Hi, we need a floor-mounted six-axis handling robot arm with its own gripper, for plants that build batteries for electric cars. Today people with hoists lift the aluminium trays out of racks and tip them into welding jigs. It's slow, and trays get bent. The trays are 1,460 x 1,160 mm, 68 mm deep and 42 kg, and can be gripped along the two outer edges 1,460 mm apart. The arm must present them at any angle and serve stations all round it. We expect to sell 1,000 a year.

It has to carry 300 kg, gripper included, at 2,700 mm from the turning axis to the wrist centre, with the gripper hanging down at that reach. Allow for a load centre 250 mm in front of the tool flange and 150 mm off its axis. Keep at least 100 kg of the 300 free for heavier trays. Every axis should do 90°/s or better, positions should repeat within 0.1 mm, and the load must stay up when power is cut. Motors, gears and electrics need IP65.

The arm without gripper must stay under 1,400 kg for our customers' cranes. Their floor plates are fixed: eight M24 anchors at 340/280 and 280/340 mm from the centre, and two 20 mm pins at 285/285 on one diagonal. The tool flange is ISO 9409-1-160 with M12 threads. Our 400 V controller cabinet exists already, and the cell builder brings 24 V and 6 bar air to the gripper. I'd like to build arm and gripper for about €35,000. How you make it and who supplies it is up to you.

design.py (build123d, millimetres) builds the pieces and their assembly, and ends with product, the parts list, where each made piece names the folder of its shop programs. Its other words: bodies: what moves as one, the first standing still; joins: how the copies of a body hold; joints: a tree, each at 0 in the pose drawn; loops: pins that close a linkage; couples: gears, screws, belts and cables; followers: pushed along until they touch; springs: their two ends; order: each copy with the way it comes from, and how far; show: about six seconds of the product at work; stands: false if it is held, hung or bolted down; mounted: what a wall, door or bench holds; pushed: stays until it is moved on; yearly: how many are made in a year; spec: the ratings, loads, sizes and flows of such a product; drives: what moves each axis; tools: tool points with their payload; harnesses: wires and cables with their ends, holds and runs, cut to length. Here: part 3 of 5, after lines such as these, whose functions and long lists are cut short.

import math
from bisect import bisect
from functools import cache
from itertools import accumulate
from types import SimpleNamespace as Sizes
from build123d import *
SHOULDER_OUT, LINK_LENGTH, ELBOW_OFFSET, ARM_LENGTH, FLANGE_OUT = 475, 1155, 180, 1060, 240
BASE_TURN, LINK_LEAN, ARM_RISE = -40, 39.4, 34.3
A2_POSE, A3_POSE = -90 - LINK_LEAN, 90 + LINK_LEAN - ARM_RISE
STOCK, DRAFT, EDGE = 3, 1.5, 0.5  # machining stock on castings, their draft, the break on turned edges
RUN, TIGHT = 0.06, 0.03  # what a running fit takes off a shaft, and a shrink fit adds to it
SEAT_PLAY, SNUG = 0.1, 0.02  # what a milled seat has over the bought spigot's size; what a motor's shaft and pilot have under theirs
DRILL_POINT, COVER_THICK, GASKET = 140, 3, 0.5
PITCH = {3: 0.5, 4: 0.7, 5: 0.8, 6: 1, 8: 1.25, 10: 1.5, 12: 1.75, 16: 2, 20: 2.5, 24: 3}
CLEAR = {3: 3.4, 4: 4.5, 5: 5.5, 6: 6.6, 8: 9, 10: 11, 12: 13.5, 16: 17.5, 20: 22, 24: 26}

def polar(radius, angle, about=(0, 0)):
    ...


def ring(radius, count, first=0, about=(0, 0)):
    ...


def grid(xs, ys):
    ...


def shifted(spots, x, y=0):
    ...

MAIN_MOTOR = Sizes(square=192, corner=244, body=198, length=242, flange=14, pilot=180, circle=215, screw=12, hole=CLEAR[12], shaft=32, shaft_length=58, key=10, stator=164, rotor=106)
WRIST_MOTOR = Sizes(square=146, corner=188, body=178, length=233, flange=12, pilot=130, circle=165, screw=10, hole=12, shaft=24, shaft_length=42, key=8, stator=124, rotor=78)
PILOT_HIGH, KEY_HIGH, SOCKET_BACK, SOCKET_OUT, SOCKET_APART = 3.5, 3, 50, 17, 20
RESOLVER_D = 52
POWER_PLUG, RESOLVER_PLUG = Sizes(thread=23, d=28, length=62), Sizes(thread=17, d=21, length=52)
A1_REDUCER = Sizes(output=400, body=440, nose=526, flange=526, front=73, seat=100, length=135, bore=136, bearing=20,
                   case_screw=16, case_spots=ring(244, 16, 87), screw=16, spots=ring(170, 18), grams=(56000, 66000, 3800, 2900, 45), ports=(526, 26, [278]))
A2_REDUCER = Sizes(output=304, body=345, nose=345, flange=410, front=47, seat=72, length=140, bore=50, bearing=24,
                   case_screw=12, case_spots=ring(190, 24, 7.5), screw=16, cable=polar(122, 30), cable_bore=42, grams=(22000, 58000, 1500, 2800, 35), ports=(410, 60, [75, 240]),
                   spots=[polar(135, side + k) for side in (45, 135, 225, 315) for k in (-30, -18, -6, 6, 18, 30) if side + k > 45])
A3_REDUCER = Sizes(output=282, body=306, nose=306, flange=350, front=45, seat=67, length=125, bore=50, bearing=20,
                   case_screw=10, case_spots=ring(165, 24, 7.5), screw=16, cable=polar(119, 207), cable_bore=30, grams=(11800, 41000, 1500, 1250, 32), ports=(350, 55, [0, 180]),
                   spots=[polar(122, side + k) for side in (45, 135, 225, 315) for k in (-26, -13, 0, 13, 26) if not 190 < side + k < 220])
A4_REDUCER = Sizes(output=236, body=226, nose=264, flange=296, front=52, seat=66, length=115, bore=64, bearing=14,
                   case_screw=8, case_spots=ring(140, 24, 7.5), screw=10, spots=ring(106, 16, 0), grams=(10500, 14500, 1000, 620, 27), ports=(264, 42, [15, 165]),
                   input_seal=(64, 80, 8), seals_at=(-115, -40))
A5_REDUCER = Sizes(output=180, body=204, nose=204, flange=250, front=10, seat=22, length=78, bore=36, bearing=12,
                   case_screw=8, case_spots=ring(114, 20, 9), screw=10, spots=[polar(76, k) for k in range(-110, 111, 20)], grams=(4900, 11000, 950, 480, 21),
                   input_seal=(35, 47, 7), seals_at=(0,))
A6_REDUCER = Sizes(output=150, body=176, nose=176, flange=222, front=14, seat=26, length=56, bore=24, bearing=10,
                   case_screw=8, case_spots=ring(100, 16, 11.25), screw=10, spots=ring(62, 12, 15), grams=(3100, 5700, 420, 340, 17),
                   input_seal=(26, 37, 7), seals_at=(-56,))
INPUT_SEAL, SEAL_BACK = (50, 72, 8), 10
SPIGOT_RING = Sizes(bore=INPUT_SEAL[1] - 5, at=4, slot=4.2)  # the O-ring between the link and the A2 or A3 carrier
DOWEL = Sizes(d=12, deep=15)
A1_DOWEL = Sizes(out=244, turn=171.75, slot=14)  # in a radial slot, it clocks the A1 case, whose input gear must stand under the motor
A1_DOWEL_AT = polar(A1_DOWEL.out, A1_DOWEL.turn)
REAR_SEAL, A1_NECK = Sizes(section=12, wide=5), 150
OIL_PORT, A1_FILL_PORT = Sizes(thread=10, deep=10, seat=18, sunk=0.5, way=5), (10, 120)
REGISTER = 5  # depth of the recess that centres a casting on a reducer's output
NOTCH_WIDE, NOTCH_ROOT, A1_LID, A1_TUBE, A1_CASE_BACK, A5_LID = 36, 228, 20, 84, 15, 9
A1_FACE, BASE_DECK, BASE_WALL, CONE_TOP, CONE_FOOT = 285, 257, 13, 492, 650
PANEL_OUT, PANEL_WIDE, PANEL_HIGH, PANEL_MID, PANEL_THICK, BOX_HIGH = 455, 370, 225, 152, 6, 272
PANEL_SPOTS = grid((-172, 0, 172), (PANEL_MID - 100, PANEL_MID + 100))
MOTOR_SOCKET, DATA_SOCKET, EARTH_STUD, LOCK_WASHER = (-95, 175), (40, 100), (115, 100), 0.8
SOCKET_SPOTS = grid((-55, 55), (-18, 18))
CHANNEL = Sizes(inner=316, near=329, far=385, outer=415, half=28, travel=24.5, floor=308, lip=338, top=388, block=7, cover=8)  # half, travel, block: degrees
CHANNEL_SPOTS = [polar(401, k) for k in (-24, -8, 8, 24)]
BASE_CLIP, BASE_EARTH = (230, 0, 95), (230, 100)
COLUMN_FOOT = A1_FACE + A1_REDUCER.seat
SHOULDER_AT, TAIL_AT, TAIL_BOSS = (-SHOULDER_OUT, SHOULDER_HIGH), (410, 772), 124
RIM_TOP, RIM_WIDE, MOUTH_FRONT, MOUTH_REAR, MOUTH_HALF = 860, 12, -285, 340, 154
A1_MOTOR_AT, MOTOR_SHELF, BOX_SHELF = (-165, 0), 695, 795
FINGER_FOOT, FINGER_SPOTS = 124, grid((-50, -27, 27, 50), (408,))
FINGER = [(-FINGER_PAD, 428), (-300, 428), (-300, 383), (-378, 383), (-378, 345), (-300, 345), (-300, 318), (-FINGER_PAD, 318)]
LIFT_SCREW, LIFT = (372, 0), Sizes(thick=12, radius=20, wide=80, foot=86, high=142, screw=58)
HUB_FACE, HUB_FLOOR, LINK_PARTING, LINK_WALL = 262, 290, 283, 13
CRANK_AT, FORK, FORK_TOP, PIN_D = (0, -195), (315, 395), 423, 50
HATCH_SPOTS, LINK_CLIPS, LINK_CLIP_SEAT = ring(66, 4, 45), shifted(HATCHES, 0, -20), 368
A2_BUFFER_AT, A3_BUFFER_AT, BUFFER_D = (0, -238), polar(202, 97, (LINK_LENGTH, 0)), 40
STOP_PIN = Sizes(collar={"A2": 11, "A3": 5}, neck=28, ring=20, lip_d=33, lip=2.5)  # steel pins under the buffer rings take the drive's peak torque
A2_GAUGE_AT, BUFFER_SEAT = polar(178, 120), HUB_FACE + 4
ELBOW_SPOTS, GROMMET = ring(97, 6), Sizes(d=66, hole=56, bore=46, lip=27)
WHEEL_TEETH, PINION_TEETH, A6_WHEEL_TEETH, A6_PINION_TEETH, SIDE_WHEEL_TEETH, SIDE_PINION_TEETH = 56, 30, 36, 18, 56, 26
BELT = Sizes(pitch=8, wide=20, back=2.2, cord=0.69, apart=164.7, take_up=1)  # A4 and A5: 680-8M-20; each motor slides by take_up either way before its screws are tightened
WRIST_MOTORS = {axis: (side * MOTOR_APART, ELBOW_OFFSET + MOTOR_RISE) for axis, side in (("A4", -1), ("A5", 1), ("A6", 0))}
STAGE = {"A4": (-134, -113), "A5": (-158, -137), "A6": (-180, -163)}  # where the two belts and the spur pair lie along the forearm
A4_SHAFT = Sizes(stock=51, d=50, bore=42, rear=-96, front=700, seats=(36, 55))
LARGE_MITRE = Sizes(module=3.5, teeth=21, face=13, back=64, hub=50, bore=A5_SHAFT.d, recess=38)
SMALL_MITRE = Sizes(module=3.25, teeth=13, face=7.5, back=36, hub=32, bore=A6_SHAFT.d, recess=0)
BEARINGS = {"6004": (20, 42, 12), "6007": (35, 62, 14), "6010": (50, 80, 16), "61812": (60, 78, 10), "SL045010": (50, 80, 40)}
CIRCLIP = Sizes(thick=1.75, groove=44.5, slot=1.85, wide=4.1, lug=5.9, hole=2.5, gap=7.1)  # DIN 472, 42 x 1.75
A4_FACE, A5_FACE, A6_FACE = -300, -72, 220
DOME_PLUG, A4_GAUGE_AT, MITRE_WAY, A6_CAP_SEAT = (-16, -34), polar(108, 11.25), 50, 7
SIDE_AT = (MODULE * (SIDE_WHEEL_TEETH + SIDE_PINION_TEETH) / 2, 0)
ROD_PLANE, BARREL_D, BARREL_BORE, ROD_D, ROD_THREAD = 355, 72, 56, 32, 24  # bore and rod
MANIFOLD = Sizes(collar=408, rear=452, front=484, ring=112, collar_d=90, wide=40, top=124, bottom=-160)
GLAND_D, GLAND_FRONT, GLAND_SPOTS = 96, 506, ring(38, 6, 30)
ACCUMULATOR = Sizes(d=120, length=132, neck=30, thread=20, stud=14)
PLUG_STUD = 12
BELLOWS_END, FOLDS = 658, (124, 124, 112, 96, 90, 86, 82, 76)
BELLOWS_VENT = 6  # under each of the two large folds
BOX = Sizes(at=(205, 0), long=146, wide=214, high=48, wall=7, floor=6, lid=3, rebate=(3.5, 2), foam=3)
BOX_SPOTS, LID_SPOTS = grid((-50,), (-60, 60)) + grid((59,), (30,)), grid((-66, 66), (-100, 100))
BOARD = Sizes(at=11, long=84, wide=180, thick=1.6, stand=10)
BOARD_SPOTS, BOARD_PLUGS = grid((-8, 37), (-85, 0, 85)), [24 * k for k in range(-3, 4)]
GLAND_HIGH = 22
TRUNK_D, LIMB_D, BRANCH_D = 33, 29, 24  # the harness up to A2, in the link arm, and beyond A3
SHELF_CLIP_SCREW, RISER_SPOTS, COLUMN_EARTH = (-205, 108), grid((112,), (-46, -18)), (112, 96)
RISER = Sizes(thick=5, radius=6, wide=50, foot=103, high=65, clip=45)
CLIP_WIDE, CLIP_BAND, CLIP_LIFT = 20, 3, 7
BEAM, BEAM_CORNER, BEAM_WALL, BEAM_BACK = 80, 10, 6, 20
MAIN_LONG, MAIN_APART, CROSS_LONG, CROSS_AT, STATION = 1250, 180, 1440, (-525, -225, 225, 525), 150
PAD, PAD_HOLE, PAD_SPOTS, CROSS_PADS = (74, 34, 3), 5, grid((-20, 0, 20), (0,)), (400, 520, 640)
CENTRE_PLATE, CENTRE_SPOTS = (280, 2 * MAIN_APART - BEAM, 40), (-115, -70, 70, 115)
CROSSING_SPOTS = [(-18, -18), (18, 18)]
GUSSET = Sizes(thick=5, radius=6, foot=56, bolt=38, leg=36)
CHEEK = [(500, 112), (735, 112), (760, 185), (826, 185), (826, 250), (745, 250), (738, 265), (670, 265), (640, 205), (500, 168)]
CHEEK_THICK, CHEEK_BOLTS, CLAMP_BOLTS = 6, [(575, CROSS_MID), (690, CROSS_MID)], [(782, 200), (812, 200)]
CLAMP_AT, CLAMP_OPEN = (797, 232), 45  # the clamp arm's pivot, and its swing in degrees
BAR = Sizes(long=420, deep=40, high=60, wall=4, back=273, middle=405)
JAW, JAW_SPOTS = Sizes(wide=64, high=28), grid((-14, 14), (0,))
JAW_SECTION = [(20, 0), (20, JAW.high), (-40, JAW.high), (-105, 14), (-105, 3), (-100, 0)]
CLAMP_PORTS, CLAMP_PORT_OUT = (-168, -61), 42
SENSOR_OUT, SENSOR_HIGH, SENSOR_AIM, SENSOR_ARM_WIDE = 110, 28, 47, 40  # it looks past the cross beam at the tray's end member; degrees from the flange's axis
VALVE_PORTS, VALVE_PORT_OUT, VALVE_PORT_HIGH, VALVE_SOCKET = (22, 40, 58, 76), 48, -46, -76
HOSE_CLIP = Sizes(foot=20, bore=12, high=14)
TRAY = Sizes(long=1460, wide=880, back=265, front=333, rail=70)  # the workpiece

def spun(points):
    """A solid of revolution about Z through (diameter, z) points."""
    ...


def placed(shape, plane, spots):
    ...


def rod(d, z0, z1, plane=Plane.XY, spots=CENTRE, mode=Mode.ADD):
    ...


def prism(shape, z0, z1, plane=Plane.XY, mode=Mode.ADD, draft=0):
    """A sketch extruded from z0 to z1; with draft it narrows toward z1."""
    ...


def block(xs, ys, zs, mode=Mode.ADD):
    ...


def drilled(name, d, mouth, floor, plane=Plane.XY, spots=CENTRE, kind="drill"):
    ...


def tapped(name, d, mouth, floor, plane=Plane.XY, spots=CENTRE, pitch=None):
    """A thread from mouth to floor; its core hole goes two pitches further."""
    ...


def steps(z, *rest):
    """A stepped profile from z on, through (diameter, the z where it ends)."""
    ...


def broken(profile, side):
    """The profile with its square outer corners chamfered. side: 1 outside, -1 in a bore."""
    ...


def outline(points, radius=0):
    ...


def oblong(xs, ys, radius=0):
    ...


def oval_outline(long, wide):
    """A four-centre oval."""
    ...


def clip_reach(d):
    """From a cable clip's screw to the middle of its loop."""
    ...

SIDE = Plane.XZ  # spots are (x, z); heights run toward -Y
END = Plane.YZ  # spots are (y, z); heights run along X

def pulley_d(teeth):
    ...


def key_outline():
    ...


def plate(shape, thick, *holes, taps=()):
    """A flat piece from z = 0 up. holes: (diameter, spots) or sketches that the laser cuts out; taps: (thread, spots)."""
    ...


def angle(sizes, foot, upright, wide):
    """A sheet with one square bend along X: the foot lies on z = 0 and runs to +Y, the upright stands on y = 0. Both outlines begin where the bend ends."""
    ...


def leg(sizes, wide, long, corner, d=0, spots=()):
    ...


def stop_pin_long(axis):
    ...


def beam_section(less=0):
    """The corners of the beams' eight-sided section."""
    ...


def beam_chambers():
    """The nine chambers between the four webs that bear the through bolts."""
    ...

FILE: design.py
def beam(long, through_back, through_side):
    """A length of the profile along X, with bolt holes: (thread, spots) each."""
    with BuildPart() as piece:
        prism(outline(beam_section()), -long / 2, long / 2, END)
        for chamber in beam_chambers():
            prism(outline(chamber), -long / 2, long / 2, END, Mode.SUBTRACT)
        for plane, holes in ((Plane.XY, through_back), (SIDE, through_side)):
            for thread, spots in holes:
                drilled("bolts", CLEAR[thread], BEAM / 2, -BEAM / 2 - 1, plane, spots)
    return piece.part


GUSSET_BOLTS = [x + side * STATION / 2 for x in CROSS_AT[::3] for side in (-1, 1)]
FOOT_BOLTS = [side * MAIN_APART + way * (BEAM / 2 + GUSSET.bolt) for side in (1, -1) for way in (1, -1)]


@cache
def make_main_beam():
    return beam(MAIN_LONG, [(10, [spot for x in CROSS_AT for spot in shifted(CROSSING_SPOTS, x)])], [(10, grid(CENTRE_SPOTS, (0,))), (8, grid(GUSSET_BOLTS, (0,)))])


@cache
def make_cross_beam():
    crossings = [(y + side * MAIN_APART, -x) for side in (1, -1) for x, y in CROSSING_SPOTS]
    return beam(CROSS_LONG, [(10, crossings), (8, grid(FOOT_BOLTS, (0,)))], [(8, [(side * y, 0) for side in (1, -1) for y, _ in CHEEK_BOLTS])])


@cache
def make_beam_pad():
    return plate(oval_outline(*PAD[:2]), PAD[2], (PAD_HOLE, PAD_SPOTS))


@cache
def make_gusset():
    start, x, half = GUSSET.radius + GUSSET.thick, STATION / 2, GUSSET.leg / 2
    side = [(BEAM / 2, start), (BEAM / 2, start + 4), (x + half, start + 8), (x + half, BEAM - 3), (x - half, BEAM - 3), (x - half - 6, 36)]
    with BuildSketch() as upright:
        add(outline(side + [(-a, b) for a, b in side[::-1]]))
        fillet(upright.vertices().filter_by(lambda v: v.Y > start + 5), 15)
        with Locations(*grid((-x, x), (BEAM / 2,))):
            Circle(CLEAR[8] / 2, mode=Mode.SUBTRACT)
    return angle(GUSSET, leg(GUSSET, BEAM, GUSSET.foot, 14, CLEAR[8], [(0, GUSSET.bolt)]), upright.sketch, BEAM)


@cache
def make_cheek_plate():
    return plate(outline(CHEEK, 4), CHEEK_THICK, (CLEAR[8], CHEEK_BOLTS + CLAMP_BOLTS))


@cache
def make_clamp_bar():
    with BuildPart() as bar:
        for less, mode in ((0, Mode.ADD), (BAR.wall, Mode.SUBTRACT)):
            Box(BAR.long, BAR.deep - 2 * less, BAR.high - 2 * less, mode=mode)
        drilled("jaw screws", CLEAR[8], BAR.high / 2, -BAR.high / 2 - 1, spots=[spot for x in CROSS_AT[2:] for spot in shifted(JAW_SPOTS, x - BAR.middle)])
    return bar.part


@cache
def make_jaw():
    with BuildPart() as jaw:
        prism(outline(JAW_SECTION), -JAW.wide / 2, JAW.wide / 2, END)
        drilled("screws", CLEAR[8], JAW.high, -1, spots=JAW_SPOTS)
    return jaw.part


@cache
def make_sensor_arm():
    start, half, along = GUSSET.radius + GUSSET.thick, SENSOR_ARM_WIDE / 2, 180 - SENSOR_AIM
    with BuildSketch() as foot:
        add(outline([(-half, start), (half, start), *(polar(half, along + side, polar(SENSOR_OUT + 16, along)) for side in (-90, 90))]))
        fillet(foot.vertices().filter_by(lambda v: v.Y > start + 1), 8)
        with Locations(polar(SENSOR_OUT, along)):
            Circle(CLEAR[8] / 2, mode=Mode.SUBTRACT)
    with BuildPart() as arm:
        add(angle(GUSSET, foot.sketch, leg(GUSSET, SENSOR_ARM_WIDE, SENSOR_HIGH + half, 8), SENSOR_ARM_WIDE))
        tapped("sensor", 18, 0, -GUSSET.thick - 1, SIDE, [(0, SENSOR_HIGH)], pitch=1)
    return arm.part


# ================================================================ bought units: motors
def motor_housing(m):
    """The flange lies on z = 0 and the body runs to +Z; the sockets stand on +Y and open toward the flange."""
    half, screws = m.square / 2, ring(m.circle / 2, 4, 45)
    with BuildPart() as housing:
        with BuildSketch():
            Rectangle(m.square, m.square)
            Circle(m.corner / 2, mode=Mode.INTERSECT)
            with Locations(*screws):
                Circle(m.hole / 2, mode=Mode.SUBTRACT)
        extrude(amount=m.flange)
        for z0, z1, less in ((m.flange, 34, 1), (34, m.length * 0.6, 4), (m.length * 0.6, m.length - 42, 1), (m.length - 42, m.length - 40, 5), (m.length - 40, m.length, 2)):
            with BuildSketch(Plane.XY.offset(z0)):
                Rectangle(m.square - less, m.square - less)
                Circle((m.body - less) / 2, mode=Mode.INTERSECT)
                with Locations(*screws):
                    Circle(m.screw + 1, mode=Mode.SUBTRACT)
            extrude(amount=z1 - z0)
        chamfer(housing.edges().group_by(Axis.Z)[-1], 2)
        rod(m.pilot - SNUG, -PILOT_HIGH, 0)
        prism(oblong((-36, 34), (half - 14, half + SOCKET_OUT + 15), 10), m.length - 38, m.length - 6)
        for plug, x in ((POWER_PLUG, -SOCKET_APART), (RESOLVER_PLUG, SOCKET_APART)):
            rod(plug.thread, m.length - SOCKET_BACK, m.length - 38, spots=[(x, half + SOCKET_OUT)])
        rod(8, m.length - 5, m.length, spots=ring(half - 16, 2, 30), mode=Mode.SUBTRACT)
        rod(m.shaft + 8.1, -PILOT_HIGH, m.length - 20, mode=Mode.SUBTRACT)
        rod(m.stator, 16, m.length * 0.6, mode=Mode.SUBTRACT)
        rod(m.stator - 10, m.length * 0.6 + 10, m.length - 42, mode=Mode.SUBTRACT)
        rod(RESOLVER_D, m.length - 42, m.length - 10, mode=Mode.SUBTRACT)
    return housing.part


def tube(d, bore, z0, z1):
    with BuildPart() as piece:
        add(spun([(bore, z0), (d, z0), (d, z1), (bore, z1)]))
    return piece.part


def lathed(points):
    with BuildPart() as piece:
        add(spun(points))
    return piece.part


def motor_stator(m):
    z0, z1 = 18, m.length * 0.6 - 2
    return lathed(steps(z0, (m.stator - 8, z0 + 12), (m.stator, z1 - 12), (m.stator - 8, z1)) + steps(z0, (m.rotor + 10, z0 + 12), (m.rotor + 2, z1 - 12), (m.rotor + 10, z1))[::-1])

def motor_rotor(m):
    end = m.length * 0.6
    with BuildPart() as rotor:
        profile = steps(-m.shaft_length, (m.shaft - SNUG, 0), (m.shaft + 8, 16.1), (m.shaft + 18, 30), (m.rotor, end - 14), (m.shaft + 18, end - 0.1), (m.shaft + 8, m.length - 44), (17, m.length - 14))
        add(spun([(0, profile[0][1]), *broken(profile, 1), (0, profile[-1][1])]))
        block((0, m.shaft / 2 + KEY_HIGH), (-m.key / 2, m.key / 2), (4 - m.shaft_length, -8))
    return rotor.part


def motor_brake(m):
    return tube(m.stator - 10, m.shaft + 9, m.length * 0.6 + 10, m.length - 46)


def plug(sizes):
    """A round motor plug; its nut begins at z = 0, and the cable leaves toward -Z."""
    return lathed([(0, -10), (sizes.thread, -10), (sizes.thread, 0), (sizes.d, 0), (sizes.d, -20), (sizes.d - 3, -21), (sizes.d - 3, 14 - sizes.length), (sizes.d - 1, 13 - sizes.length),
                   (sizes.d - 1, 3 - sizes.length), (sizes.d - 7, -sizes.length), (0, -sizes.length)])


# ---------------------------------------------------------------- reducers; the output face lies on z = 0, the unit runs to -Z
def carrier_core(r):
    """The diameter on which the main bearings sit, and where each of them begins."""
    lidded = r is A1_REDUCER or r is A5_REDUCER
    return min(r.output, r.body - 26) - 8, (-round(r.length * 0.22) - r.bearing, 6 - r.length + (0 if lidded else REAR_SEAL.wide + 1))


def rear_seal(r):
    """The seal that closes the oil room at the back: its bore, its outside, and where it begins."""
    bore, z = (A1_NECK, -r.length - A1_LID) if r is A1_REDUCER else (carrier_core(r)[0], -r.length)
    return bore, bore + REAR_SEAL.section, z


def oil_ports(r):
    """The seats of the fill and drain plugs; Z points out of the case."""
    d, back, turns = getattr(r, "ports", (0, 0, []))
    ports = [Rot(0, 0, turn) * END.location * Pos(0, -back, d / 2 - OIL_PORT.sunk) for turn in turns]
    return ports + [Pos(*A1_FILL_PORT, OIL_PORT.sunk - r.length - A1_LID) * Rot(180, 0, 0)] * (r is A1_REDUCER)


def input_seals(r):
    """The seats of the seals that a reducer has on its input shaft; Z points into the oil."""
    return [Pos(0, 0, z) * Rot(180 * (z > -r.length), 0, 0) for z in getattr(r, "seals_at", ())]


def case_front(r):
    return -A1_CASE_BACK if r is A1_REDUCER else -min(REGISTER + 2, r.length // 11)


def input_profile(r):
    if r is A1_REDUCER:
        return steps(A1_FACE - MOTOR_SHELF + 6, (INPUT_SEAL[0], -r.length - 16), (60, -r.length - 0.2))
    if r is A4_REDUCER:
        return steps(-r.length, (r.bore, -90), (r.bore + 12, -60), (r.bore, -40))
    if r is A5_REDUCER:
        return steps(-r.length - A5_LID - 2, (20, -60), (50, -20), (LARGE_MITRE.bore + TIGHT, -A5_FACE - SMALL_MITRE.back - 3))
    if r is A6_REDUCER:
        return steps(SIDE_AT[0] + 17 - A6_FACE, (SMALL_MITRE.bore + TIGHT, SIDE_AT[0] + SMALL_MITRE.back - A6_FACE), (r.bore + 2, -48), (40, -22))
    return steps(-90, (60, -70), (INPUT_SEAL[0], HUB_FLOOR - HUB_FACE - 6))


def input_room(r):
    profile = input_profile(r)
    middle = sum(z for d, z in profile if d == max(profile)[0]) / 2
    room = [(d + 0.1, z + math.copysign(0.1, z - middle)) for d, z in profile]
    return spun([(0, room[0][1]), *room, (0, room[-1][1])])


def reducer_input(r):
    profile, m = broken(input_profile(r), 1), MAIN_MOTOR
    z0, z1 = profile[0][1], profile[-1][1]
    with BuildPart() as gear:
        add(spun([(0, z0), *profile, (0, z1)]))
        if r is A4_REDUCER:
            rod(A4_SHAFT.d, z0, A4_SHAFT.front - ARM_LENGTH - A4_FACE, mode=Mode.SUBTRACT)
            rod(A4_SHAFT.bore, z0, z1, mode=Mode.SUBTRACT)
        elif r.screw == 16:  # keyed bore for a main motor's shaft
            span = (z0, z0 + m.shaft_length - 4) if r is A1_REDUCER else (z1 - m.shaft_length + 4, z1)
            rod(m.shaft, *span, mode=Mode.SUBTRACT)
            block((0, m.shaft / 2 + KEY_HIGH + 0.3), (-m.key / 2, m.key / 2), span, Mode.SUBTRACT)
    return gear.part


def reducer_case(r):
    (core, (first, second)), front, seal = carrier_core(r), case_front(r), -r.seat - SEAL_BACK
    with BuildPart() as case:
        outside = steps(-r.length, (r.body - RUN, seal - 2.1), (r.body - 5, seal + 2.1), (r.body - RUN, -r.seat), (r.flange, -r.front), (r.nose, front))
        inside = steps(-r.length, (core + 12, second), (r.body - 12, second + r.bearing), (core + 8, first), (r.body - 12, first + r.bearing), (r.output + 2, front - 5), (r.output + 12, front))
        add(spun(broken(outside, 1) + inside[::-1]))
        rod(CLEAR[r.case_screw], -r.seat, -r.front, spots=r.case_spots, mode=Mode.SUBTRACT)
        if r is A1_REDUCER:  # castellated rim, lid, and the tube of the input gear
            notch = Solid.extrude(oblong((NOTCH_ROOT, r.flange), (-NOTCH_WIDE / 2, NOTCH_WIDE / 2), 6).face().moved(Pos(0, 0, -r.front)), (0, 0, r.front))
            add([notch.moved(Rot(0, 0, math.degrees(math.atan2(y, x)))) for x, y in r.case_spots], mode=Mode.SUBTRACT)
            long, wide = A1_DOWEL.slot / 2, (DOWEL.d + RUN) / 2
            prism(oblong((-long, long), (-wide, wide), DOWEL.d / 2).moved(Rot(0, 0, -A1_DOWEL.turn) * Pos(A1_DOWEL.out, 0)), -r.seat, DOWEL.deep + 2 - r.seat, mode=Mode.SUBTRACT)
            neck, seal_d, top = rear_seal(r)
            add(spun([(neck + 2, -r.length - 1), (core + 12, -r.length - 1), (core + 12, -r.length), (r.body - 10, -r.length), (r.body - 16, top), (neck + 2, top)]))
            rod(seal_d, top, top + REAR_SEAL.wide, mode=Mode.SUBTRACT)
            rod(A1_TUBE, A1_FACE - MOTOR_SHELF + PILOT_HIGH + 0.5, -r.length - 2, spots=[A1_MOTOR_AT])
            add(placed(input_room(r), Plane.XY, [A1_MOTOR_AT]), mode=Mode.SUBTRACT)
            rod(INPUT_SEAL[1], A1_FACE - MOTOR_SHELF, A1_FACE - MOTOR_SHELF + 20, spots=[A1_MOTOR_AT], mode=Mode.SUBTRACT)
        if r is A5_REDUCER:  # lid that carries the far end of the input shaft, which stands out of it for the anvil
            add(spun([(0, -r.length - 1), (core + 12, -r.length - 1), (core + 12, -r.length), (r.body - 6, -r.length), (core - 10, -r.length - A5_LID), (0, -r.length - A5_LID)]))
            add(input_room(r), mode=Mode.SUBTRACT)
            rod(8, -r.length - A5_LID, -r.length, spots=[DOME_PLUG], mode=Mode.SUBTRACT)  # oil port, under the dome's plug
        for port in map(Plane, oil_ports(r)):
            rod(OIL_PORT.seat, 0, 2 * OIL_PORT.sunk, port, mode=Mode.SUBTRACT)
            rod(OIL_PORT.thread, -OIL_PORT.deep, 0, port, mode=Mode.SUBTRACT)
            rod(OIL_PORT.way, (core - r.flange) / 2, 0, port, mode=Mode.SUBTRACT)
    return case.part


def output_depth(r):
    return 22 if r.screw < 16 else 32


def reducer_output(r):
    core, (first, second) = carrier_core(r)
    with BuildPart() as carrier:
        land, _, rear = rear_seal(r)
        profile = broken(steps(rear, *[(land - RUN, second - 6)] * (r is not A5_REDUCER), (core + 10, second - 0.05), (core - RUN, first + r.bearing + 0.05), (r.output - RUN, 0)), 1)
        add(spun([(0, rear), *profile, (0, 0)]))
        rod(r.screw, -output_depth(r), 0, spots=r.spots, mode=Mode.SUBTRACT)
        if r is A1_REDUCER or r is A4_REDUCER:
            rod(r.bore + 0.1, rear, 0, mode=Mode.SUBTRACT)
        if r is not A1_REDUCER:
            add(input_room(r), mode=Mode.SUBTRACT)
        if r is A6_REDUCER:  # centre bore, through which the anvil backs the input gear; a cap closes it
            rod(30, input_profile(r)[-1][1], 0, mode=Mode.SUBTRACT)
            rod(42, -A6_CAP_SEAT, 0, mode=Mode.SUBTRACT)
        if hasattr(r, "cable"):
            rod(r.cable_bore, -r.length, 0, spots=[r.cable], mode=Mode.SUBTRACT)
            o, spigot = SPIGOT_RING, INPUT_SEAL[1] - RUN  # in the link's seal bore
            add(spun([(INPUT_SEAL[0] + 4, 0), *steps(0, (spigot, o.at - o.slot / 2), (o.bore, o.at + o.slot / 2), (spigot, 7)), (INPUT_SEAL[1] - 2, 8), (INPUT_SEAL[0] + 4, 8)]))
        for place in map(Plane, input_seals(r)):
            rod(r.input_seal[1], -r.length / 2, r.input_seal[2], place, mode=Mode.SUBTRACT)
    return carrier.part


def reducer_bearing(r):
    return tube(r.body - 12, carrier_core(r)[0], 0, r.bearing)


def lip_seal(bore, d, wide):
    return lathed([(d + 0.3, 0), (d + 0.3, wide), (d - 3, wide), (d - 3, 1.5), (bore + 4, 1.5), (bore + 4, wide - 1), (bore - 1.4, wide - 1), (bore - 1.4, wide - 2), (bore + 2, 0)])


def o_ring(bore, cord):
    with BuildPart() as seal:
        Torus((bore + cord) / 2, cord / 2)
    return seal.part


# ---------------------------------------------------------------- standard parts
CAP_HEAD = {3: (5.5, 2.5), 4: (7, 3), 5: (8.5, 4), 6: (10, 5), 8: (13, 6), 10: (16, 8), 12: (18, 10), 16: (24, 14), 20: (30, 17)}  # ISO 4762: head, key
BUTTON_HEAD = {4: (7.6, 2.2, 2.5), 6: (10.5, 3.3, 4), 8: (14, 4.4, 5)}  # ISO 7380: head, height, key
NUT = {8: (13, 6.8), 10: (16, 8.4)}  # ISO 4032


def hexagon(across, z0, z1, mode=Mode.ADD):
    prism(outline(ring(across / math.sqrt(3), 6)), z0, z1, mode=mode)


@cache
def cap_screw(d, length):
    head, key = CAP_HEAD[d]
    with BuildPart() as screw:
        add(spun([(0, -length), (d - 1, -length), (d, 0.5 - length), (d, 0), (head, 0), (head, 0.9 * d), (head - 0.2 * d, d), (0, d)]))
        hexagon(key, 0.45 * d, d, Mode.SUBTRACT)
    return screw.part


@cache
def button_screw(d, length):
    head, high, key = BUTTON_HEAD[d]
    with BuildPart() as screw:
        add(spun([(0, -length), (d - 1, -length), (d, 0.5 - length), (d, 0), (head, 0), (head, 0.15 * high), (0.85 * head, 0.6 * high), (0.5 * head, high), (0, high)]))
        hexagon(key, 0.4 * high, high, Mode.SUBTRACT)
    return screw.part


@cache
def nut(d):
    with BuildPart() as piece:
        hexagon(NUT[d][0], 0, NUT[d][1])
        rod(d, 0, NUT[d][1], mode=Mode.SUBTRACT)
    return piece.part


def bearing_ring(size, outer):
    bore, d, wide = BEARINGS[size]
    race = bore + 0.32 * (d - bore)
    if outer:
        return lathed([(race + 0.1, 0.3), (d - (race - bore), 0.3), (d - (race - bore), 0), *broken(steps(0, (d, wide)), 1), (d - (race - bore), wide), (d - (race - bore), wide - 0.3), (race + 0.1, wide - 0.3)])
    return lathed([*broken(steps(0, (bore, wide)), -1), (race, wide), (race, 0)])


def sealing_cap(d):
    return lathed([(0, 0), (d + 0.3, 0), (d + 0.3, 6), (d - 4, 6), (d - 4, 2), (0, 2)])


def make_toothed_belt():
    """The belt's back, from the wheel at the origin to the pinion on +X; its teeth lie in the grooves"""
    large, small = pulley_d(WHEEL_TEETH) / 2, pulley_d(PINION_TEETH) / 2
    leaves = math.degrees(math.acos((large - small) / BELT.apart))
    with BuildPart() as belt:
        for more, mode in ((BELT.back, Mode.ADD), (0, Mode.SUBTRACT)):
            on_wheel, on_pinion = [polar(large + more, a) for a in (leaves, 180, -leaves)], [polar(small + more, a, (BELT.apart, 0)) for a in (leaves, 0, -leaves)]
            with BuildSketch():
                with BuildLine():
                    for wrap in (on_wheel, on_pinion):
                        ThreePointArc(*wrap)
                    for k in (0, -1):
                        Line(on_wheel[k], on_pinion[k])
                make_face()
            extrude(amount=BELT.wide / 2, both=True, mode=mode)
    return belt.part


def make_set_screw():
    with BuildPart() as screw:
        add(spun([(0, -6), (4.8, -6), (6, -5.4), (6, 0), (0, 0)]))
        hexagon(3, -2.3, 0, Mode.SUBTRACT)
    return screw.part


def make_circlip():
    """As it sits in its groove, with its gap on -Y."""
    c, radius = CIRCLIP, CIRCLIP.groove / 2
    eye = radius - c.lug + c.hole
    eyes = [polar(eye, side * math.degrees(math.asin((c.gap / 2 + c.hole) / eye)) - 90) for side in (1, -1)]
    with BuildPart() as circlip:
        with BuildSketch():
            Circle(radius)
            with Locations((0, -0.2 * c.wide)):
                Circle(radius - 0.8 * c.wide, mode=Mode.SUBTRACT)
            with Locations(*eyes):
                Circle(c.hole)
                Circle(c.hole / 2, mode=Mode.SUBTRACT)
            Rectangle(c.gap + 0.2, c.groove, align=(Align.CENTER, Align.MAX), mode=Mode.SUBTRACT)
        extrude(amount=c.thick)
    return circlip.part


def make_parallel_key():
    with BuildPart() as key:
        prism(key_outline(), SMALL_MITRE.bore / 2 - 3.5, SMALL_MITRE.bore / 2 + 2.5, END)
    return key.part


def fitting(thread, deep, across, high, *above):
    """What screws into a port at z = 0: thread, hexagon, and round steps above it."""
    with BuildPart() as piece:
        rod(thread, -deep, 0)
        hexagon(across, 0, high)
        if above:
            profile = broken(steps(high, *above), 1)
            add(spun([(0, high), *profile, (0, profile[-1][1])]))
    return piece.part


def make_pressure_gauge():
    with BuildPart() as gauge:
        add(fitting(12, PLUG_STUD, 17, 10))
        rod(40, -12, 12, END, [(0, 28)])
        rod(34, 10, 12, END, [(0, 28)], Mode.SUBTRACT)
    return gauge.part


def make_board_post():
    with BuildPart() as standoff:
        add(fitting(3, 6, 5.5, BOARD.stand))
        rod(3, 3, BOARD.stand, mode=Mode.SUBTRACT)
    return standoff.part


def make_accumulator():
    a = ACCUMULATOR
    with BuildPart() as accumulator:
        add(fitting(a.thread, a.stud, 30, 14, (26, a.neck + 5)))
        rod(30, a.neck + a.length - 5, a.neck + a.length + 12)
        hexagon(22, a.neck + a.length + 12, a.neck + a.length + 24)
        rod(a.d + 2, a.neck + a.length / 2 - 2, a.neck + a.length / 2 + 2)  # weld seam
        for wall, mode in ((0, Mode.ADD), (8, Mode.SUBTRACT)):
            shell = Solid.make_cylinder(a.d / 2 - wall, a.length - 2 * wall, Plane.XY.offset(a.neck + wall))
            add(shell.fillet(44 - wall, shell.edges().filter_by(GeomType.CIRCLE)), mode=mode)
        rod(10, -a.stud, a.neck + 12, mode=Mode.SUBTRACT)
    return accumulator.part


def make_bellows():
    first, last = GLAND_FRONT + 2, BELLOWS_END - 16
    pitch = (last - first) / len(FOLDS)
    folds = [p for k, d in enumerate(FOLDS) for p in ((d, first + (k + 0.35) * pitch), (d, first + (k + 0.55) * pitch), (d - 24, first + (k + 0.9) * pitch), (d - 24, first + (k + 1) * pitch))]
    outside = [(GLAND_D + 6, MANIFOLD.front + 2), (GLAND_D + 6, first), *folds]
    cuff = [(folds[-1][0], last + 4), *steps(last + 4, (ROD_D + 6, BELLOWS_END - 2.8), (ROD_D + 10, BELLOWS_END)), (ROD_D - 0.6, BELLOWS_END), (ROD_D - 0.6, last + 1), (folds[-1][0] - 6.6, last + 1)]
    with BuildPart() as bellows:
        add(spun([*outside, *cuff, *((d - 6.6, z) for d, z in outside[::-1])]))
        rod(BELLOWS_VENT, -FOLDS[0], -GLAND_D / 2, END, [(0, first + (k + 0.45) * pitch) for k in range(2)], Mode.SUBTRACT)
    return bellows.part


def make_buffer_ring():
    return tube(BUFFER_D, STOP_PIN.neck - 0.6, 0, STOP_PIN.ring)


def cable_clip(d):
    """A rubber-lined P-clip: its screw stands at the origin, the cable runs along X."""
    loop = [(clip_reach(d), d / 2 + CLIP_LIFT)]
    with BuildPart() as clip:
        block((-CLIP_WIDE / 2, CLIP_WIDE / 2), (-10, clip_reach(d) - 8), (0, CLIP_BAND))
        block((-CLIP_WIDE / 2, CLIP_WIDE / 2), (clip_reach(d) - 13, clip_reach(d) - 8), (0, CLIP_LIFT + 4))
        rod(d + 2 * CLIP_BAND, -CLIP_WIDE / 2, CLIP_WIDE / 2, END, loop)
        rod(d, -CLIP_WIDE / 2, CLIP_WIDE / 2, END, loop, Mode.SUBTRACT)
        rod(8.4, 0, CLIP_BAND, mode=Mode.SUBTRACT)
    return clip.part


def make_hose_clip():
    c = HOSE_CLIP
    with BuildPart() as clip:
        Box(c.foot, c.foot, 2, align=(Align.CENTER, Align.CENTER, Align.MIN))
        block((-5, 5), (-3, 3), (0, c.high))
        for d, mode in ((c.bore + 4, Mode.ADD), (c.bore, Mode.SUBTRACT)):
            rod(d, -5, 5, END, [(0, c.high)], mode)
    return clip.part


def make_grommet():
    g = GROMMET
    return lathed([*steps(-4, (g.d, 0), (g.hole, COVER_THICK), (g.d, COVER_THICK + 4)), (g.bore + 4, COVER_THICK + 4), (g.bore, COVER_THICK + 2), (g.bore, 2), (g.lip, 2), (g.lip, 1), (g.bore, 1), (g.bore, -2), (g.bore + 4, -4)])


def make_cable_gland():
    with BuildPart() as gland:
        add(fitting(12, 8, 15, 3.5, (12, 5.5), (16.7, 17), (14, 22)))
        rod(6, -8, 22, mode=Mode.SUBTRACT)
    return gland.part


def make_motor_connector():
    with BuildPart() as connector:
        prism(oblong((-62, 62), (-26, 26), 5), 0, 5)
        prism(oblong((-48, 48), (-22, 22), 5), 5, 30)
        prism(oblong((-46, 46), (-21, 21), 8), 30, 100, draft=4)  # hood
        rod(36, 100, 122)
        block((-44, 44), (-17, 17), (-18, 0))  # insert
        for side in (1, -1):
            block((side * 30, side * 44), (-27, 27), (14, 42))  # locking levers
        rod(CLEAR[5], 0, 5, spots=SOCKET_SPOTS, mode=Mode.SUBTRACT)
    return connector.part


def make_data_connector():
    return lathed([(0, -22), *steps(-22, (20, 0), (32, 4), (23, 14), (28, 34), (25, 72)), (0, 72)])


def make_clamp_body():
    """A pneumatic toggle clamp; its arm's pivot lies along X."""
    with BuildPart() as clamp:
        prism(oblong((-30, 28), (-50, 18), 6), -BEAM / 2, BEAM / 2, END)
        prism(oblong((-22, 22), (-24, 24), 12), -165, -50)
        for z0, z1 in ((-180, -156), (-72, -50)):
            prism(oblong((-26, 26), (-27, 27), 5), z0, z1)
        rod(13, -26, -CLAMP_PORT_OUT, SIDE, grid((0,), CLAMP_PORTS))
        block((-16, 16), (-31, 29), (-20, 19), Mode.SUBTRACT)
        rod(16, -36, 36, END, mode=Mode.SUBTRACT)
        for side in (1, -1):
            rod(8, side * BEAM / 2, side * (BEAM / 2 - 18), END, shifted(CLAMP_BOLTS, -CLAMP_AT[0], -CLAMP_AT[1]), Mode.SUBTRACT)
    return clamp.part


def make_clamp_arm():
    top = BAR.back - CLAMP_AT[1]
    with BuildPart() as arm:
        rod(16 - RUN, -35.9, 35.9, END)
        rod(32, -15.9, 15.9, END)
        block((-15.9, 15.9), (-12, 12), (0, top - 12))
        block((-25, 25), (-18, 18), (top - 13, top))
        rod(8, top - 15, top, spots=JAW_SPOTS, mode=Mode.SUBTRACT)
    return arm.part


def make_valve_terminal():
    """Its foot lies on z = 0 and its valves stand toward -Z."""
    with BuildPart() as terminal:
        prism(oblong((-38, 38), (-118, 118), 5), -14, 0)
        prism(oblong((-58, 58), (-88, 88), 3), -40, -14)
        for k in range(-2, 3):
            prism(oblong((-34, 34), (32 * k - 14, 32 * k + 14), 3), -72, -40)
        rod(13, VALVE_PORT_HIGH, -40, spots=grid((-VALVE_PORT_OUT, VALVE_PORT_OUT), [0, *(side * y for side in (1, -1) for y in VALVE_PORTS)]))
        rod(12, VALVE_SOCKET, -72)
        rod(8, -14, 0, spots=grid((0,), FOOT_BOLTS[1:3]), mode=Mode.SUBTRACT)
    return terminal.part


def make_part_sensor():
    return lathed([(0, -36), *steps(-36, (18, -4), (26, 0), (18, 34)), (0, 34)])


def make_battery_tray():
    t = TRAY
    x, y = t.wide / 2, t.long / 2
    with BuildPart() as tray:
        block((-x, x), (t.rail - y, y - t.rail), (t.front - 5, t.front))
        for side in (1, -1):
            block((-x - 140, x + 140), (side * y, side * (y - t.rail)), (t.back, t.front))  # sills
            block((-x - 140, x + 140), (side * (y - 4), side * (y - t.rail + 4)), (t.back + 4, t.front - 4), Mode.SUBTRACT)
            block((-x, x), (side * (y - t.rail), side * (y - t.rail - 60)), (t.front - 22, t.front))
            block((side * x, side * (x - 24)), (t.rail - y, y - t.rail), (t.front - 36, t.front))  # end members
            block((side * 120, side * 150), (t.rail - y, y - t.rail), (t.front - 30, t.front))
            for at in (90, 250, 410):
                block((-x, x), (side * (at - 12), side * (at + 12)), (t.front - 12, t.front))  # seams of the floor planks
    return tray.part


BASE = Rot(0, 0, BASE_TURN)
SHOULDER = SIDE.location * Pos(*SHOULDER_AT)
LINK = SHOULDER * Rot(0, 0, 90 - LINK_LEAN)
ELBOW = LINK * Pos(LINK_LENGTH, 0)
ARM = ELBOW * Rot(0, 0, A3_POSE) * Rot(90, 0, 0)
WRIST = ARM * Pos(ARM_LENGTH, 0, ELBOW_OFFSET) * Rot(90, 0, 0)
AHEAD = WRIST * END.location  # Z along A4 and A6, from the wrist centre
ROLL = AHEAD * Pos(0, 0, -ARM_LENGTH)  # the same, from the elbow
TOOL = AHEAD * Pos(0, 0, FLANGE_OUT)
FLIP = Rot(180, 0, 0)
TAIL, CRANK = SIDE.location * Pos(*TAIL_AT), LINK * Pos(*CRANK_AT)
PANEL, BOX_AT = BASE * END.location * Pos(0, 0, PANEL_OUT), Pos(*BOX.at, BOX_SHELF)


def at(frame, x=0, y=0, z=0):
    return [round(v, 3) for v in (frame * Pos(x, y, z)).position]


def way(frame, x=0, y=0, z=0):
    return [round(v, 7) for v in (frame * Pos(x, y, z)).position - frame.position]


def up(z):
    return Pos(0, 0, z)


def over(frame, spots, z, flip=False):
    """A place at each spot, at height z in the frame; flipped, it faces -Z."""
    return [frame * Pos(x, y, z) * (FLIP if flip else Location()) for x, y in spots]


PULL = Vector(at(CRANK, z=ROD_PLANE)) - Vector(at(TAIL, z=ROD_PLANE))
CYLINDER = Plane(at(TAIL, z=ROD_PLANE), x_dir=Vector(0, 1, 0).cross(PULL), z_dir=PULL).location
PISTON_ROD = CYLINDER * up(PULL.length)

# ================================================================ list of pieces
ORANGE, BLACK, STEEL, BRIGHT = "#f0641e paint", "#161618 paint", "ground steel", "aluminium"
GEAR_STEEL, GASKET_PAPER = "case-hardening steel 16MnCr5", "card"
STAGE_STEEL = {"A4": "steel C45", "A5": "steel C45", "A6": GEAR_STEEL}
PIECES, SHAPES, PLACES, BODIES, JOINS = {}, {}, {}, {"base": []}, []


def made(name, material, finish, **more):
    folder = name.lower().replace(" ", "_")
    PIECES[name], SHAPES[name] = {"folder": folder, "material": material, "finish": finish, **more}, globals()["make_" + folder]
    return name


def bought(name, what, shape, finish=None, material=None, grams=None, **more):
    PIECES[name] = {"bought": what, **{key: value for key, value in (("finish", finish), ("material", material), ("grams", grams)) if value}, **more}
    SHAPES[name] = shape
    return name


def put(name, body, *places):
    """Copies of a piece on a body; gives their names."""
    copies = [f"{name}-{len(PLACES.setdefault(name, [])) + k + 1}" for k in range(len(places))]
    PLACES[name] += places
    BODIES.setdefault(body, []).extend(copies)
    return copies


def screws(d, length, body, places, finish="zinc steel"):
    """Class 12.9, tightened by torque. Those that clamp less than three diameters get thread-locking adhesive."""
    name = {ORANGE: "Painted cap screw", BLACK: "Black cap screw"}.get(finish, "Cap screw") + f" M{d}x{length}"
    return put(bought(name, f"ISO4762 M{d}x{length}", lambda: cap_screw(d, length), finish), body, *places)


def buttons(d, length, body, places):
    return put(bought(f"Button screw M{d}x{length}", f"ISO7380 M{d}x{length}", lambda: button_screw(d, length), "zinc steel"), body, *places)


def nuts(d, body, places):
    return put(bought(f"Nut M{d}", f"ISO4032 M{d}", lambda: nut(d), "zinc steel"), body, *places)


def join(how, first, *others):
    JOINS.extend([a, b, how] for a in first for other in others for b in other)
    return first


def thread(d, start, end, male=False, pitch=None):
    return {"male": male, "d": d, "pitch": pitch or PITCH[d], "from": list(start), "to": list(end)}


def stud(d, deep, pitch=None):
    return [thread(d, (0, 0, 0), (0, 0, -deep), True, pitch)]


def bearing(size, place, outer_body, housing, inner_body, shaft):
    """A sealed bearing, each ring on the body that carries it. The ball bearings have radial clearance C3, since both rings sit tight."""
    bore, d, wide = BEARINGS[size]
    what = f"BEARING {size}" if size == "6004" else f"{'full-complement roller' if size.startswith('SL') else 'deep groove ball'} bearing {size}, sealed, {bore} x {d} x {wide}"
    grams = {side: round((d * d - bore * bore) * wide * share) for side, share in (("outer", 0.0032), ("inner", 0.0014))}
    return [copy for side, body, seat_of in (("outer", outer_body, housing), ("inner", inner_body, shaft))
            for copy in join("press", put(bought(f"Bearing {size} {side} ring", what, lambda side=side: bearing_ring(size, side == "outer"), STEEL, "bearing steel", grams[side]), body, place), seat_of)]


def motor(axis, body, frame, turn, rotor_turn=0):
    """A servo motor with its flange in the frame, its sockets turned by turn from +Y. Its keyed shaft slides into the gear, so four screws and two plugs free it."""
    main = axis in ("A1", "A2", "A3")
    m, kind, mass = (MAIN_MOTOR, "Main motor", 25000) if main else (WRIST_MOTOR, "Wrist motor", 13000)
    what = f"AC servo motor 400 V, {'5.6 kW, 27 N m at stall, to 4500 rpm, 45 N m' if main else '3.1 kW, 12 N m at stall, to 5200 rpm, 20 N m'} holding brake 24 V, with resolver"
    place, y = frame * Rot(0, 0, turn), m.square / 2 + SOCKET_OUT
    sockets = [thread(p.thread, (x, y, m.length - 38), (x, y, m.length - SOCKET_BACK), True, 1) for p, x in ((POWER_PLUG, -SOCKET_APART), (RESOLVER_PLUG, SOCKET_APART))]
    unit = Sizes(housing=put(bought(f"{kind} housing", what, lambda: motor_housing(m), "#202023 paint", "aluminium", mass * 0.26, threads=sockets), body, place),
                 stator=put(bought(f"{kind} stator", what, lambda: motor_stator(m), "copper", "electrical steel", mass * 0.36), body, place),
                 rotor=put(bought(f"{kind} rotor", what, lambda: motor_rotor(m), STEEL, "steel", mass * 0.25), f"{axis} rotor", frame * Rot(0, 0, rotor_turn)))
    unit.all = (unit.housing + unit.stator + unit.rotor + put(bought(f"{kind} brake", what, lambda: motor_brake(m), "blackened steel", "steel", mass * 0.12), body, place)
                + put(bought(f"{kind} resolver", what, lambda: tube(RESOLVER_D, 18, m.length - 40, m.length - 16), "copper", "electrical steel", mass * 0.01), body, place))
    unit.screws = screws(m.screw, 35 if main else 30, body, over(place, ring(m.circle / 2, 4, 45), m.flange))
    unit.plugs, unit.ends, unit.plugging = [], [], []
    for name, p, x, pins in (("Power plug", POWER_PLUG, -SOCKET_APART, 6), ("Resolver plug", RESOLVER_PLUG, SOCKET_APART, 8)):
        mouth = place * Pos(x, y, m.length - SOCKET_BACK + 10)
        unit.plugs += put(bought(name, f"M{p.thread} {name.lower()}, {pins} pins", lambda p=p: plug(p), "nickel", "zinc", p.d * 4, threads=[thread(p.thread, (0, 0, 0), (0, 0, -10), pitch=1)]), body, mouth)
        unit.plugging.append({"put": unit.plugs[-1:], "path": [way(place, z=-14), way(place, 1.6 * x), way(place, z=160)]})
        unit.ends.append({"on": unit.housing[0], "drawn": unit.plugs[-1], "by": f"M{p.thread} {pins}", "at": at(mouth, z=-p.length), "out": way(mouth, z=-1), "keyed": f"marked {axis}", "fitted_in_place": True})
    return unit


def reducer(axis, r, frame, case_body, output_body, input_body, rating, screw_length, input_at=(0, 0), output_frame=None):
    output_frame = output_frame or frame
    what, (_, starts) = f"two-stage cycloidal reducer with main bearings, oil filled, {rating}", carrier_core(r)
    holes = [thread(r.screw, (x, y, 0), (x, y, -output_depth(r))) for x, y in r.spots]
    ports = [thread(OIL_PORT.thread, at(port), at(port, z=-OIL_PORT.deep), pitch=1) for port in oil_ports(r)]
    unit = Sizes(case=put(bought(f"{axis} reducer case", what, lambda: reducer_case(r), ORANGE, "steel", r.grams[0], threads=ports), case_body, frame),
                 output=put(bought(f"{axis} reducer output", what, lambda: reducer_output(r), "blackened steel", "steel", r.grams[1], threads=holes), output_body, output_frame),
                 input=put(bought(f"{axis} reducer input gear", what, lambda: reducer_input(r), STEEL, "steel", r.grams[2]), input_body, output_frame * Pos(*input_at)))
    unit.all = (unit.case + unit.output + unit.input + put(bought(f"{axis} main bearing", what, lambda: reducer_bearing(r), STEEL, "bearing steel", r.grams[3]), case_body, *(frame * up(z) for z in starts))
                + put(bought(f"{axis} output seal", what, lambda: lip_seal(r.output, r.output + 12, 5), "black rubber", "rubber FKM", r.grams[4]), case_body, frame * up(case_front(r)) * FLIP))
    if r is not A5_REDUCER:  # the dome closes the back of that one
        bore, d, z = rear_seal(r)
        unit.all += put(bought(f"{axis} rear seal", what, lambda: lip_seal(bore, d, REAR_SEAL.wide), "black rubber", "rubber FKM", round(r.grams[4] * bore / r.output)), case_body, frame * up(z))
    for place in input_seals(r):
        unit.all += put(bought(f"{axis} input seal", what, lambda: lip_seal(*r.input_seal), "black rubber", "rubber FKM", r.input_seal[0] // 2), output_body, output_frame * place)
    unit.plugging = [step(oil_plug(case_body, frame * port), way(frame * port, z=1), 20) for port in oil_ports(r)]
    unit.ring = put(bought(f"{axis} O-ring", f"ORING {r.body - 5}x3", lambda: o_ring(r.body - 5, 3), "black rubber", "rubber NBR"), case_body, frame * up(-r.seat - SEAL_BACK))
    if hasattr(r, "cable"):
        o = SPIGOT_RING
        unit.ring += put(bought("Spigot O-ring", f"ORING {o.bore}x3", lambda: o_ring(o.bore, 3), "black rubber", "rubber NBR"), output_body, output_frame * up(o.at))
    unit.screws = screws(r.case_screw, screw_length, case_body, over(frame, r.case_spots, -r.front), ORANGE)
    return unit


def oil_plug(body, place):
    return put(bought("Oil plug", "magnetic oil plug M10x1", lambda: fitting(OIL_PORT.thread, 8, 13, 3), ORANGE, "steel", 8, threads=stud(OIL_PORT.thread, 8, 1)), body, place)


def input_seal(body, place, housing):
    name = bought("Input shaft seal", "rotary shaft seal 50 x 72 x 8, FKM", lambda: lip_seal(*INPUT_SEAL), "black rubber", "rubber FKM", 30)
    return join("press", put(name, body, place), housing)


def dowel_pin(body, place, piece):
    """Pressed half way into the face at this place."""
    return join("press", put(bought("Dowel pin", "ISO2338 12x30", lambda: lathed([(0, 0), (10, 0), (12.015, 1), (12.015, 29), (10, 30), (0, 30)])), body, place * up(-DOWEL.deep)), piece)


def clip(d, body, place, sheet=0):
    """A cable clip with its screw, a nut where it sits on sheet, and the hold that it gives."""
    copy = put(bought(f"Cable clip {d}", f"P-clip {d} mm, band 20 wide, rubber-lined steel, M8", lambda: cable_clip(d), "zinc steel", "steel", 30), body, place)
    return Sizes(copy=copy, screw=screws(8, 16, body, [place * up(CLIP_BAND)]), nut=sheet and nuts(8, body, [place * up(-sheet) * FLIP]), out=way(place, z=1),
                 hold={"by": copy[0], "at": at(place, 0, clip_reach(d), d / 2 + CLIP_LIFT), "along": way(place, 1)})


def cartridge(body, place):
    return put(made("Gauge cartridge", "stainless steel 303", "stainless steel", threads=[thread(8, (0, 0, -2.5), (0, 0, -10), True)]), body, place)


def meshing(toward, wheel_turn, wheel_teeth, pinion_teeth):
    """How far a pinion that lies in the direction toward must be turned to mesh with its wheel."""
    return toward + 180 + (toward - wheel_turn) * wheel_teeth / pinion_teeth + 180 / pinion_teeth


def step(copies, direction, travel, **more):
    return {"put": copies, "from": list(direction), "travel": travel, **more}


def singly(copies, direction, travel):
    return [step([copy], direction, travel) for copy in copies]


def group(name, first, *rest):
    return {"group": name, "steps": [{"put": first}, *rest]}


def ringed(axis, unit):
    return group(f"{axis} reducer", unit.all, {"put": unit.ring, "in_place": "opened"}, *unit.plugging)


UP, DOWN, NEAR, FAR = (0, 0, 1), (0, 0, -1), (0, -1, 0), (0, 1, 0)
FORE, AFT = way(ARM, 1), way(ARM, -1)

# ---------------------------------------------------------------- base and A1
A1_AT = up(A1_FACE) * FLIP
base = put(made("Base frame", "ductile iron", BLACK), "base", BASE)
sleeve = put(made("Cable sleeve", "acetal (POM)", "black plastic"), "base", Location())
trailing_stop = put(made("Trailing stop", "HDPE", "black plastic"), "trailing stop", BASE)
column = put(made("Rotating column", "ductile iron", ORANGE), "column", Location())
a1 = reducer("A1", A1_REDUCER, A1_AT, "column", "base", "A1 rotor", "hollow, 257 : 1, 5500 N m", 50, A1_MOTOR_AT)
m1 = motor("A1", "column", Pos(*A1_MOTOR_AT, MOTOR_SHELF), 180)
base_clip = clip(TRUNK_D, "base", BASE * Pos(BASE_CLIP[0], clip_reach(TRUNK_D), BASE_CLIP[2]) * FLIP)
RISER_AT = Pos(TRUNK_D / 2 + CLIP_LIFT, -clip_reach(TRUNK_D), BOX_SHELF + RISER.thick) * Rot(0, 0, 90) * FLIP
riser_clip = clip(TRUNK_D, "column", RISER_AT * SIDE.location * Pos(0, RISER.clip) * Rot(0, 0, -90), RISER.thick)
shelf_clip = clip(TRUNK_D, "column", Pos(*SHELF_CLIP_SCREW, MOTOR_SHELF))

ORDER = [
    {"put": base}, step(sleeve, UP, 60), step(trailing_stop, UP, 100), step(base_clip.copy, DOWN, 120), step(base_clip.screw, DOWN, 120),
    ringed("A1", a1), group("column", column, step(dowel_pin("column", Pos(*A1_DOWEL_AT, COLUMN_FOOT), column), DOWN, 30), step(["@A1 reducer"], DOWN, 340), step(a1.screws, DOWN, 110)), step(["@column"], UP, 200),
    step(screws(16, 55, "base", over(BASE, A1_REDUCER.spots, BASE_DECK, True)), DOWN, 340),
    {"put": shelf_clip.copy, "path": [[0, 0, 10], [0, -60, 0], [0, 0, 300]]}, step(shelf_clip.screw, UP, 260),
    step(input_seal("column", Pos(*A1_MOTOR_AT, MOTOR_SHELF - 12) * FLIP, a1.case), UP, 260), step(m1.all, UP, 330), step(m1.screws, UP, 300),
    step(put(made("Stop finger", "ductile iron", ORANGE), "column", Location()), (-1, 0, 0), 60),
    step(screws(12, 35, "column", over(END.location, FINGER_SPOTS, FINGER[1][0], True), ORANGE), (-1, 0, 0), 60),
    step(put(made("Stop cover", "mild steel S235", BLACK), "base", BASE * up(CHANNEL.top)), way(BASE, 1), 150),
    step(buttons(8, 20, "base", over(BASE, CHANNEL_SPOTS, CHANNEL.top + CHANNEL.cover)), UP, 24),
    step(put(made("Lifting bracket", "structural steel S355", "zinc steel"), "column", Pos(LIFT_SCREW[0] - LIFT.screw, 0, RIM_TOP + STOCK) * Rot(0, 0, -90)), UP, 40),
    step(screws(20, 40, "column", [Pos(*LIFT_SCREW, RIM_TOP + STOCK + LIFT.thick)]), UP, 60),
    group("riser", put(made("Riser bracket", "mild steel S235", "zinc steel"), "column", RISER_AT), step(riser_clip.copy, riser_clip.out, 30), step(riser_clip.screw, riser_clip.out, 60),
          step(riser_clip.nut, [-v for v in riser_clip.out], 20)),
    step(["@riser"], UP, 220), step(screws(8, 16, "column", over(Location(), RISER_SPOTS, BOX_SHELF + RISER.thick)), UP, 100)]

# ---------------------------------------------------------------- resolver box and connector plate
BOARD_AT = BOX_AT * Pos(BOARD.at, 0, BOX.floor + BOARD.stand)
box = put(made("Resolver box", "aluminium A356", "#3a3a3e paint"), "column", BOX_AT)
board = put(made("Resolver board", "FR4", "green"), "column", BOARD_AT)
glands = put(bought("Cable gland", "GLAND M12", make_cable_gland), "column", *over(BOX_AT * END.location, grid(BOARD_PLUGS, (GLAND_HIGH,)), 0.5 - BOX.long / 2, True))
standoff = bought("Board post", "hexagon board post M3, 10 high with a stud of 6, brass", make_board_post, "brass", "brass", 2, threads=[*stud(3, 6), thread(3, (0, 0, BOARD.stand), (0, 0, 3))])
lock_washer = bought("Lock washer", "serrated lock washer DIN6798 A 8.4, for the earth studs", lambda: tube(15, 8.4, 0, LOCK_WASHER), "zinc steel", "spring steel", 1)
column_earth = screws(8, 12, "column", [Pos(*COLUMN_EARTH, BOX_SHELF + LOCK_WASHER)])
FRAME_EARTH = BASE * Pos(*BASE_EARTH, BASE_CLIP[2]) * FLIP
frame_earth = screws(8, 12, "base", [FRAME_EARTH * up(LOCK_WASHER)])
panel = put(made("Connector plate", "aluminium 5052-H32", BRIGHT), "base", PANEL)
motor_connector = put(bought("Motor connector", "heavy-duty modular connector, 36 contacts, 25 A 630 V, with hood", make_motor_connector, "#b9b4ad paint", "aluminium", 650), "base", PANEL * Pos(*MOTOR_SOCKET, PANEL_THICK))
data_connector = put(bought("Data connector", "M23 panel connector, 8 pins, with plug", make_data_connector, "nickel", "zinc", 160, threads=[thread(20, (0, 0, 0), (0, 0, -22), True, 1)]), "base", PANEL * Pos(*DATA_SOCKET, PANEL_THICK))
earth_stud = screws(8, 30, "base", over(PANEL, [EARTH_STUD], 0, True))
OUT, IN = way(BASE, 1), way(BASE, -1)
ORDER += [
    group("resolver box", box, step(glands, (-1, 0, 0), 20), step(put(standoff, "column", *over(BOARD_AT, BOARD_SPOTS, -BOARD.stand)), UP, 60), step(board, UP, 60),
          step(screws(3, 6, "column", over(BOARD_AT, BOARD_SPOTS, BOARD.thick)), UP, 60)),
    step(put(lock_washer, "column", Pos(*COLUMN_EARTH, BOX_SHELF)), UP, 100), step(column_earth, UP, 100), step(put(lock_washer, "base", FRAME_EARTH), DOWN, 120), step(frame_earth, DOWN, 120),
    step(["@resolver box"], UP, 100), step(screws(6, 16, "column", over(BOX_AT, BOX_SPOTS, BOX.floor)), UP, 100),
    group("connector plate", panel, step(motor_connector, OUT, 40), step(screws(5, 12, "base", over(PANEL, shifted(SOCKET_SPOTS, *MOTOR_SOCKET), PANEL_THICK + 5)), OUT, 30),
          step(data_connector, OUT, 40), step(earth_stud, IN, 40), step(put(lock_washer, "base", *over(PANEL, [EARTH_STUD], PANEL_THICK)), OUT, 40),
          step(nuts(8, "base", over(PANEL, [EARTH_STUD], PANEL_THICK + LOCK_WASHER)), OUT, 40)),
    step(["@connector plate"], OUT, 60), step(buttons(6, 16, "base", over(PANEL, PANEL_SPOTS, PANEL_THICK)), OUT, 30)]

# ---------------------------------------------------------------- link arm, A2 and A3
A3_AT = ARM * SIDE.location * FLIP * up(HUB_FACE)
link = put(made("Link arm", "ductile iron", ORANGE), "link", LINK)
forearm = put(made("Forearm", "aluminium A356", ORANGE), "forearm", ARM)
a2 = reducer("A2", A2_REDUCER, SHOULDER * up(HUB_FACE), "column", "link", "A2 rotor", "267 : 1, 7000 N m", 45, output_frame=LINK * up(HUB_FACE))
a3 = reducer("A3", A3_REDUCER, A3_AT, "forearm", "link", "A3 rotor", "252 : 1, 4900 N m", 40, output_frame=ELBOW * up(HUB_FACE))
m2, m3 = motor("A2", "link", LINK * up(HUB_FLOOR), 45), motor("A3", "link", ELBOW * up(HUB_FLOOR), 135)
link_clips, bushes = [clip(LIMB_D, "link", LINK * Pos(x, y, LINK_CLIP_SEAT) * Rot(0, 180, 0)) for x, y in LINK_CLIPS], {}
for axis, r, frame, unit, d in (("A2", A2_REDUCER, LINK, a2, TRUNK_D), ("A3", A3_REDUCER, ELBOW, a3, BRANCH_D)):
    place = frame * Pos(*r.cable, HUB_FACE - r.length)
    name = bought(f"{axis} cable bush", f"slit rubber cable bush {d} x {r.cable_bore} x 24", lambda r=r, d=d: tube(r.cable_bore + 0.4, d, 0, 24), "black rubber", "rubber NBR", 12)
    bushes[axis] = {"by": join("press", put(name, "link", place), unit.output)[0], "at": at(place, z=12), "along": way(place, z=1)}
buffer_ring, stop_steps = bought("Buffer ring", "polyurethane ring 40 x 27.4 x 20, 95 Shore A", make_buffer_ring, "#d8c9a0 plastic", "rubber PU", 16), []
for axis, place in zip(STOP_PIN.collar, over(LINK, [A2_BUFFER_AT, A3_BUFFER_AT], BUFFER_SEAT, True)):
    ORDER.append(group(f"{axis} stop", put(made(f"{axis} stop pin", "alloy steel 42CrMo4", "blackened steel"), "link", place), step(put(buffer_ring, "link", place * up(STOP_PIN.collar[axis])), FAR, 30)))
    stop_steps += [step([f"@{axis} stop"], FAR, 30), step(screws(16, 55, "link", [place * up(stop_pin_long(axis))]), FAR, 90) if axis == "A2" else
                   step(screws(16, 50, "link", over(LINK, [A3_BUFFER_AT], LINK_PARTING + 12), ORANGE), NEAR, 60)]
ORDER += [
    ringed("A2", a2), group("A2 unit", ["@A2 reducer"], step([bushes["A2"]["by"]], FAR, 40)), step(["@A2 unit"], NEAR, 140), step(a2.screws, NEAR, 70),
    group("link arm", link, *stop_steps, *(step(copy, FAR, 150) for one in link_clips for copy in (one.copy, one.screw))),
    step(["@link arm"], NEAR, 80), step(screws(16, 55, "link", over(LINK, A2_REDUCER.spots, HUB_FLOOR), ORANGE), NEAR, 200),
    step(input_seal("link", LINK * up(HUB_FLOOR - 12) * FLIP, link), NEAR, 170), step(m2.all, NEAR, 220), step(m2.screws, NEAR, 290),
    ringed("A3", a3), group("A3 unit", ["@A3 reducer"], step([bushes["A3"]["by"]], FAR, 40)), group("forearm", forearm, step(["@A3 unit"], NEAR, 140), step(a3.screws, NEAR, 90)),
    step(["@forearm"], FAR, 80), step(screws(16, 55, "link", over(ELBOW, A3_REDUCER.spots, HUB_FLOOR), ORANGE), NEAR, 200),
    step(input_seal("link", ELBOW * up(HUB_FLOOR - 12) * FLIP, link), NEAR, 170), step(m3.all, NEAR, 220), step(m3.screws, NEAR, 290)]

# ---------------------------------------------------------------- wrist: A4 and the three shafts
# Spur and mitre gears run in grease, and the machined joints of their rooms get flange sealant. Neither is a piece
TOWARD = {axis: math.degrees(math.atan2(-y, z - ELBOW_OFFSET)) for axis, (y, z) in WRIST_MOTORS.items()}  # from the shafts to each motor
MITRE_IN = WRIST * Plane((0, 0, 0), x_dir=(0, 0, -1), z_dir=(-1, 0, 0)).location  # a tooth toward the A5 reducer, a gap toward the side cover
SIDE_SHAFT = WRIST * Pos(*SIDE_AT)
housing = put(made("Wrist housing", "aluminium A356", ORANGE), "forearm", ROLL)
a4 = reducer("A4", A4_REDUCER, AHEAD * up(A4_FACE), "forearm", "wrist", "A4 shaft", "hollow, 118 : 1, 2100 N m", 30)
wrist_body = put(made("Wrist body", "ductile iron", ORANGE), "wrist", WRIST)
bearing_sleeve = join("press", put(made("Bearing sleeve", "steel C45", "blackened steel"), "wrist", AHEAD), wrist_body)
shaft = {axis: put(made(f"{axis} connecting shaft", "alloy steel 42CrMo4", STEEL), f"{axis} shaft", ROLL) for axis in STAGE}
# Wheels and mitre gears are heated and shrunk on
wheel = {axis: join("press", put(made(f"{axis} wheel", STAGE_STEEL[axis], STEEL), f"{axis} shaft", ROLL * Rot(0, 0, TOWARD["A4"])), shaft[axis]) for axis in STAGE}
large, small = made("A5 mitre gear", GEAR_STEEL, STEEL), made("A6 mitre gear", GEAR_STEEL, STEEL)
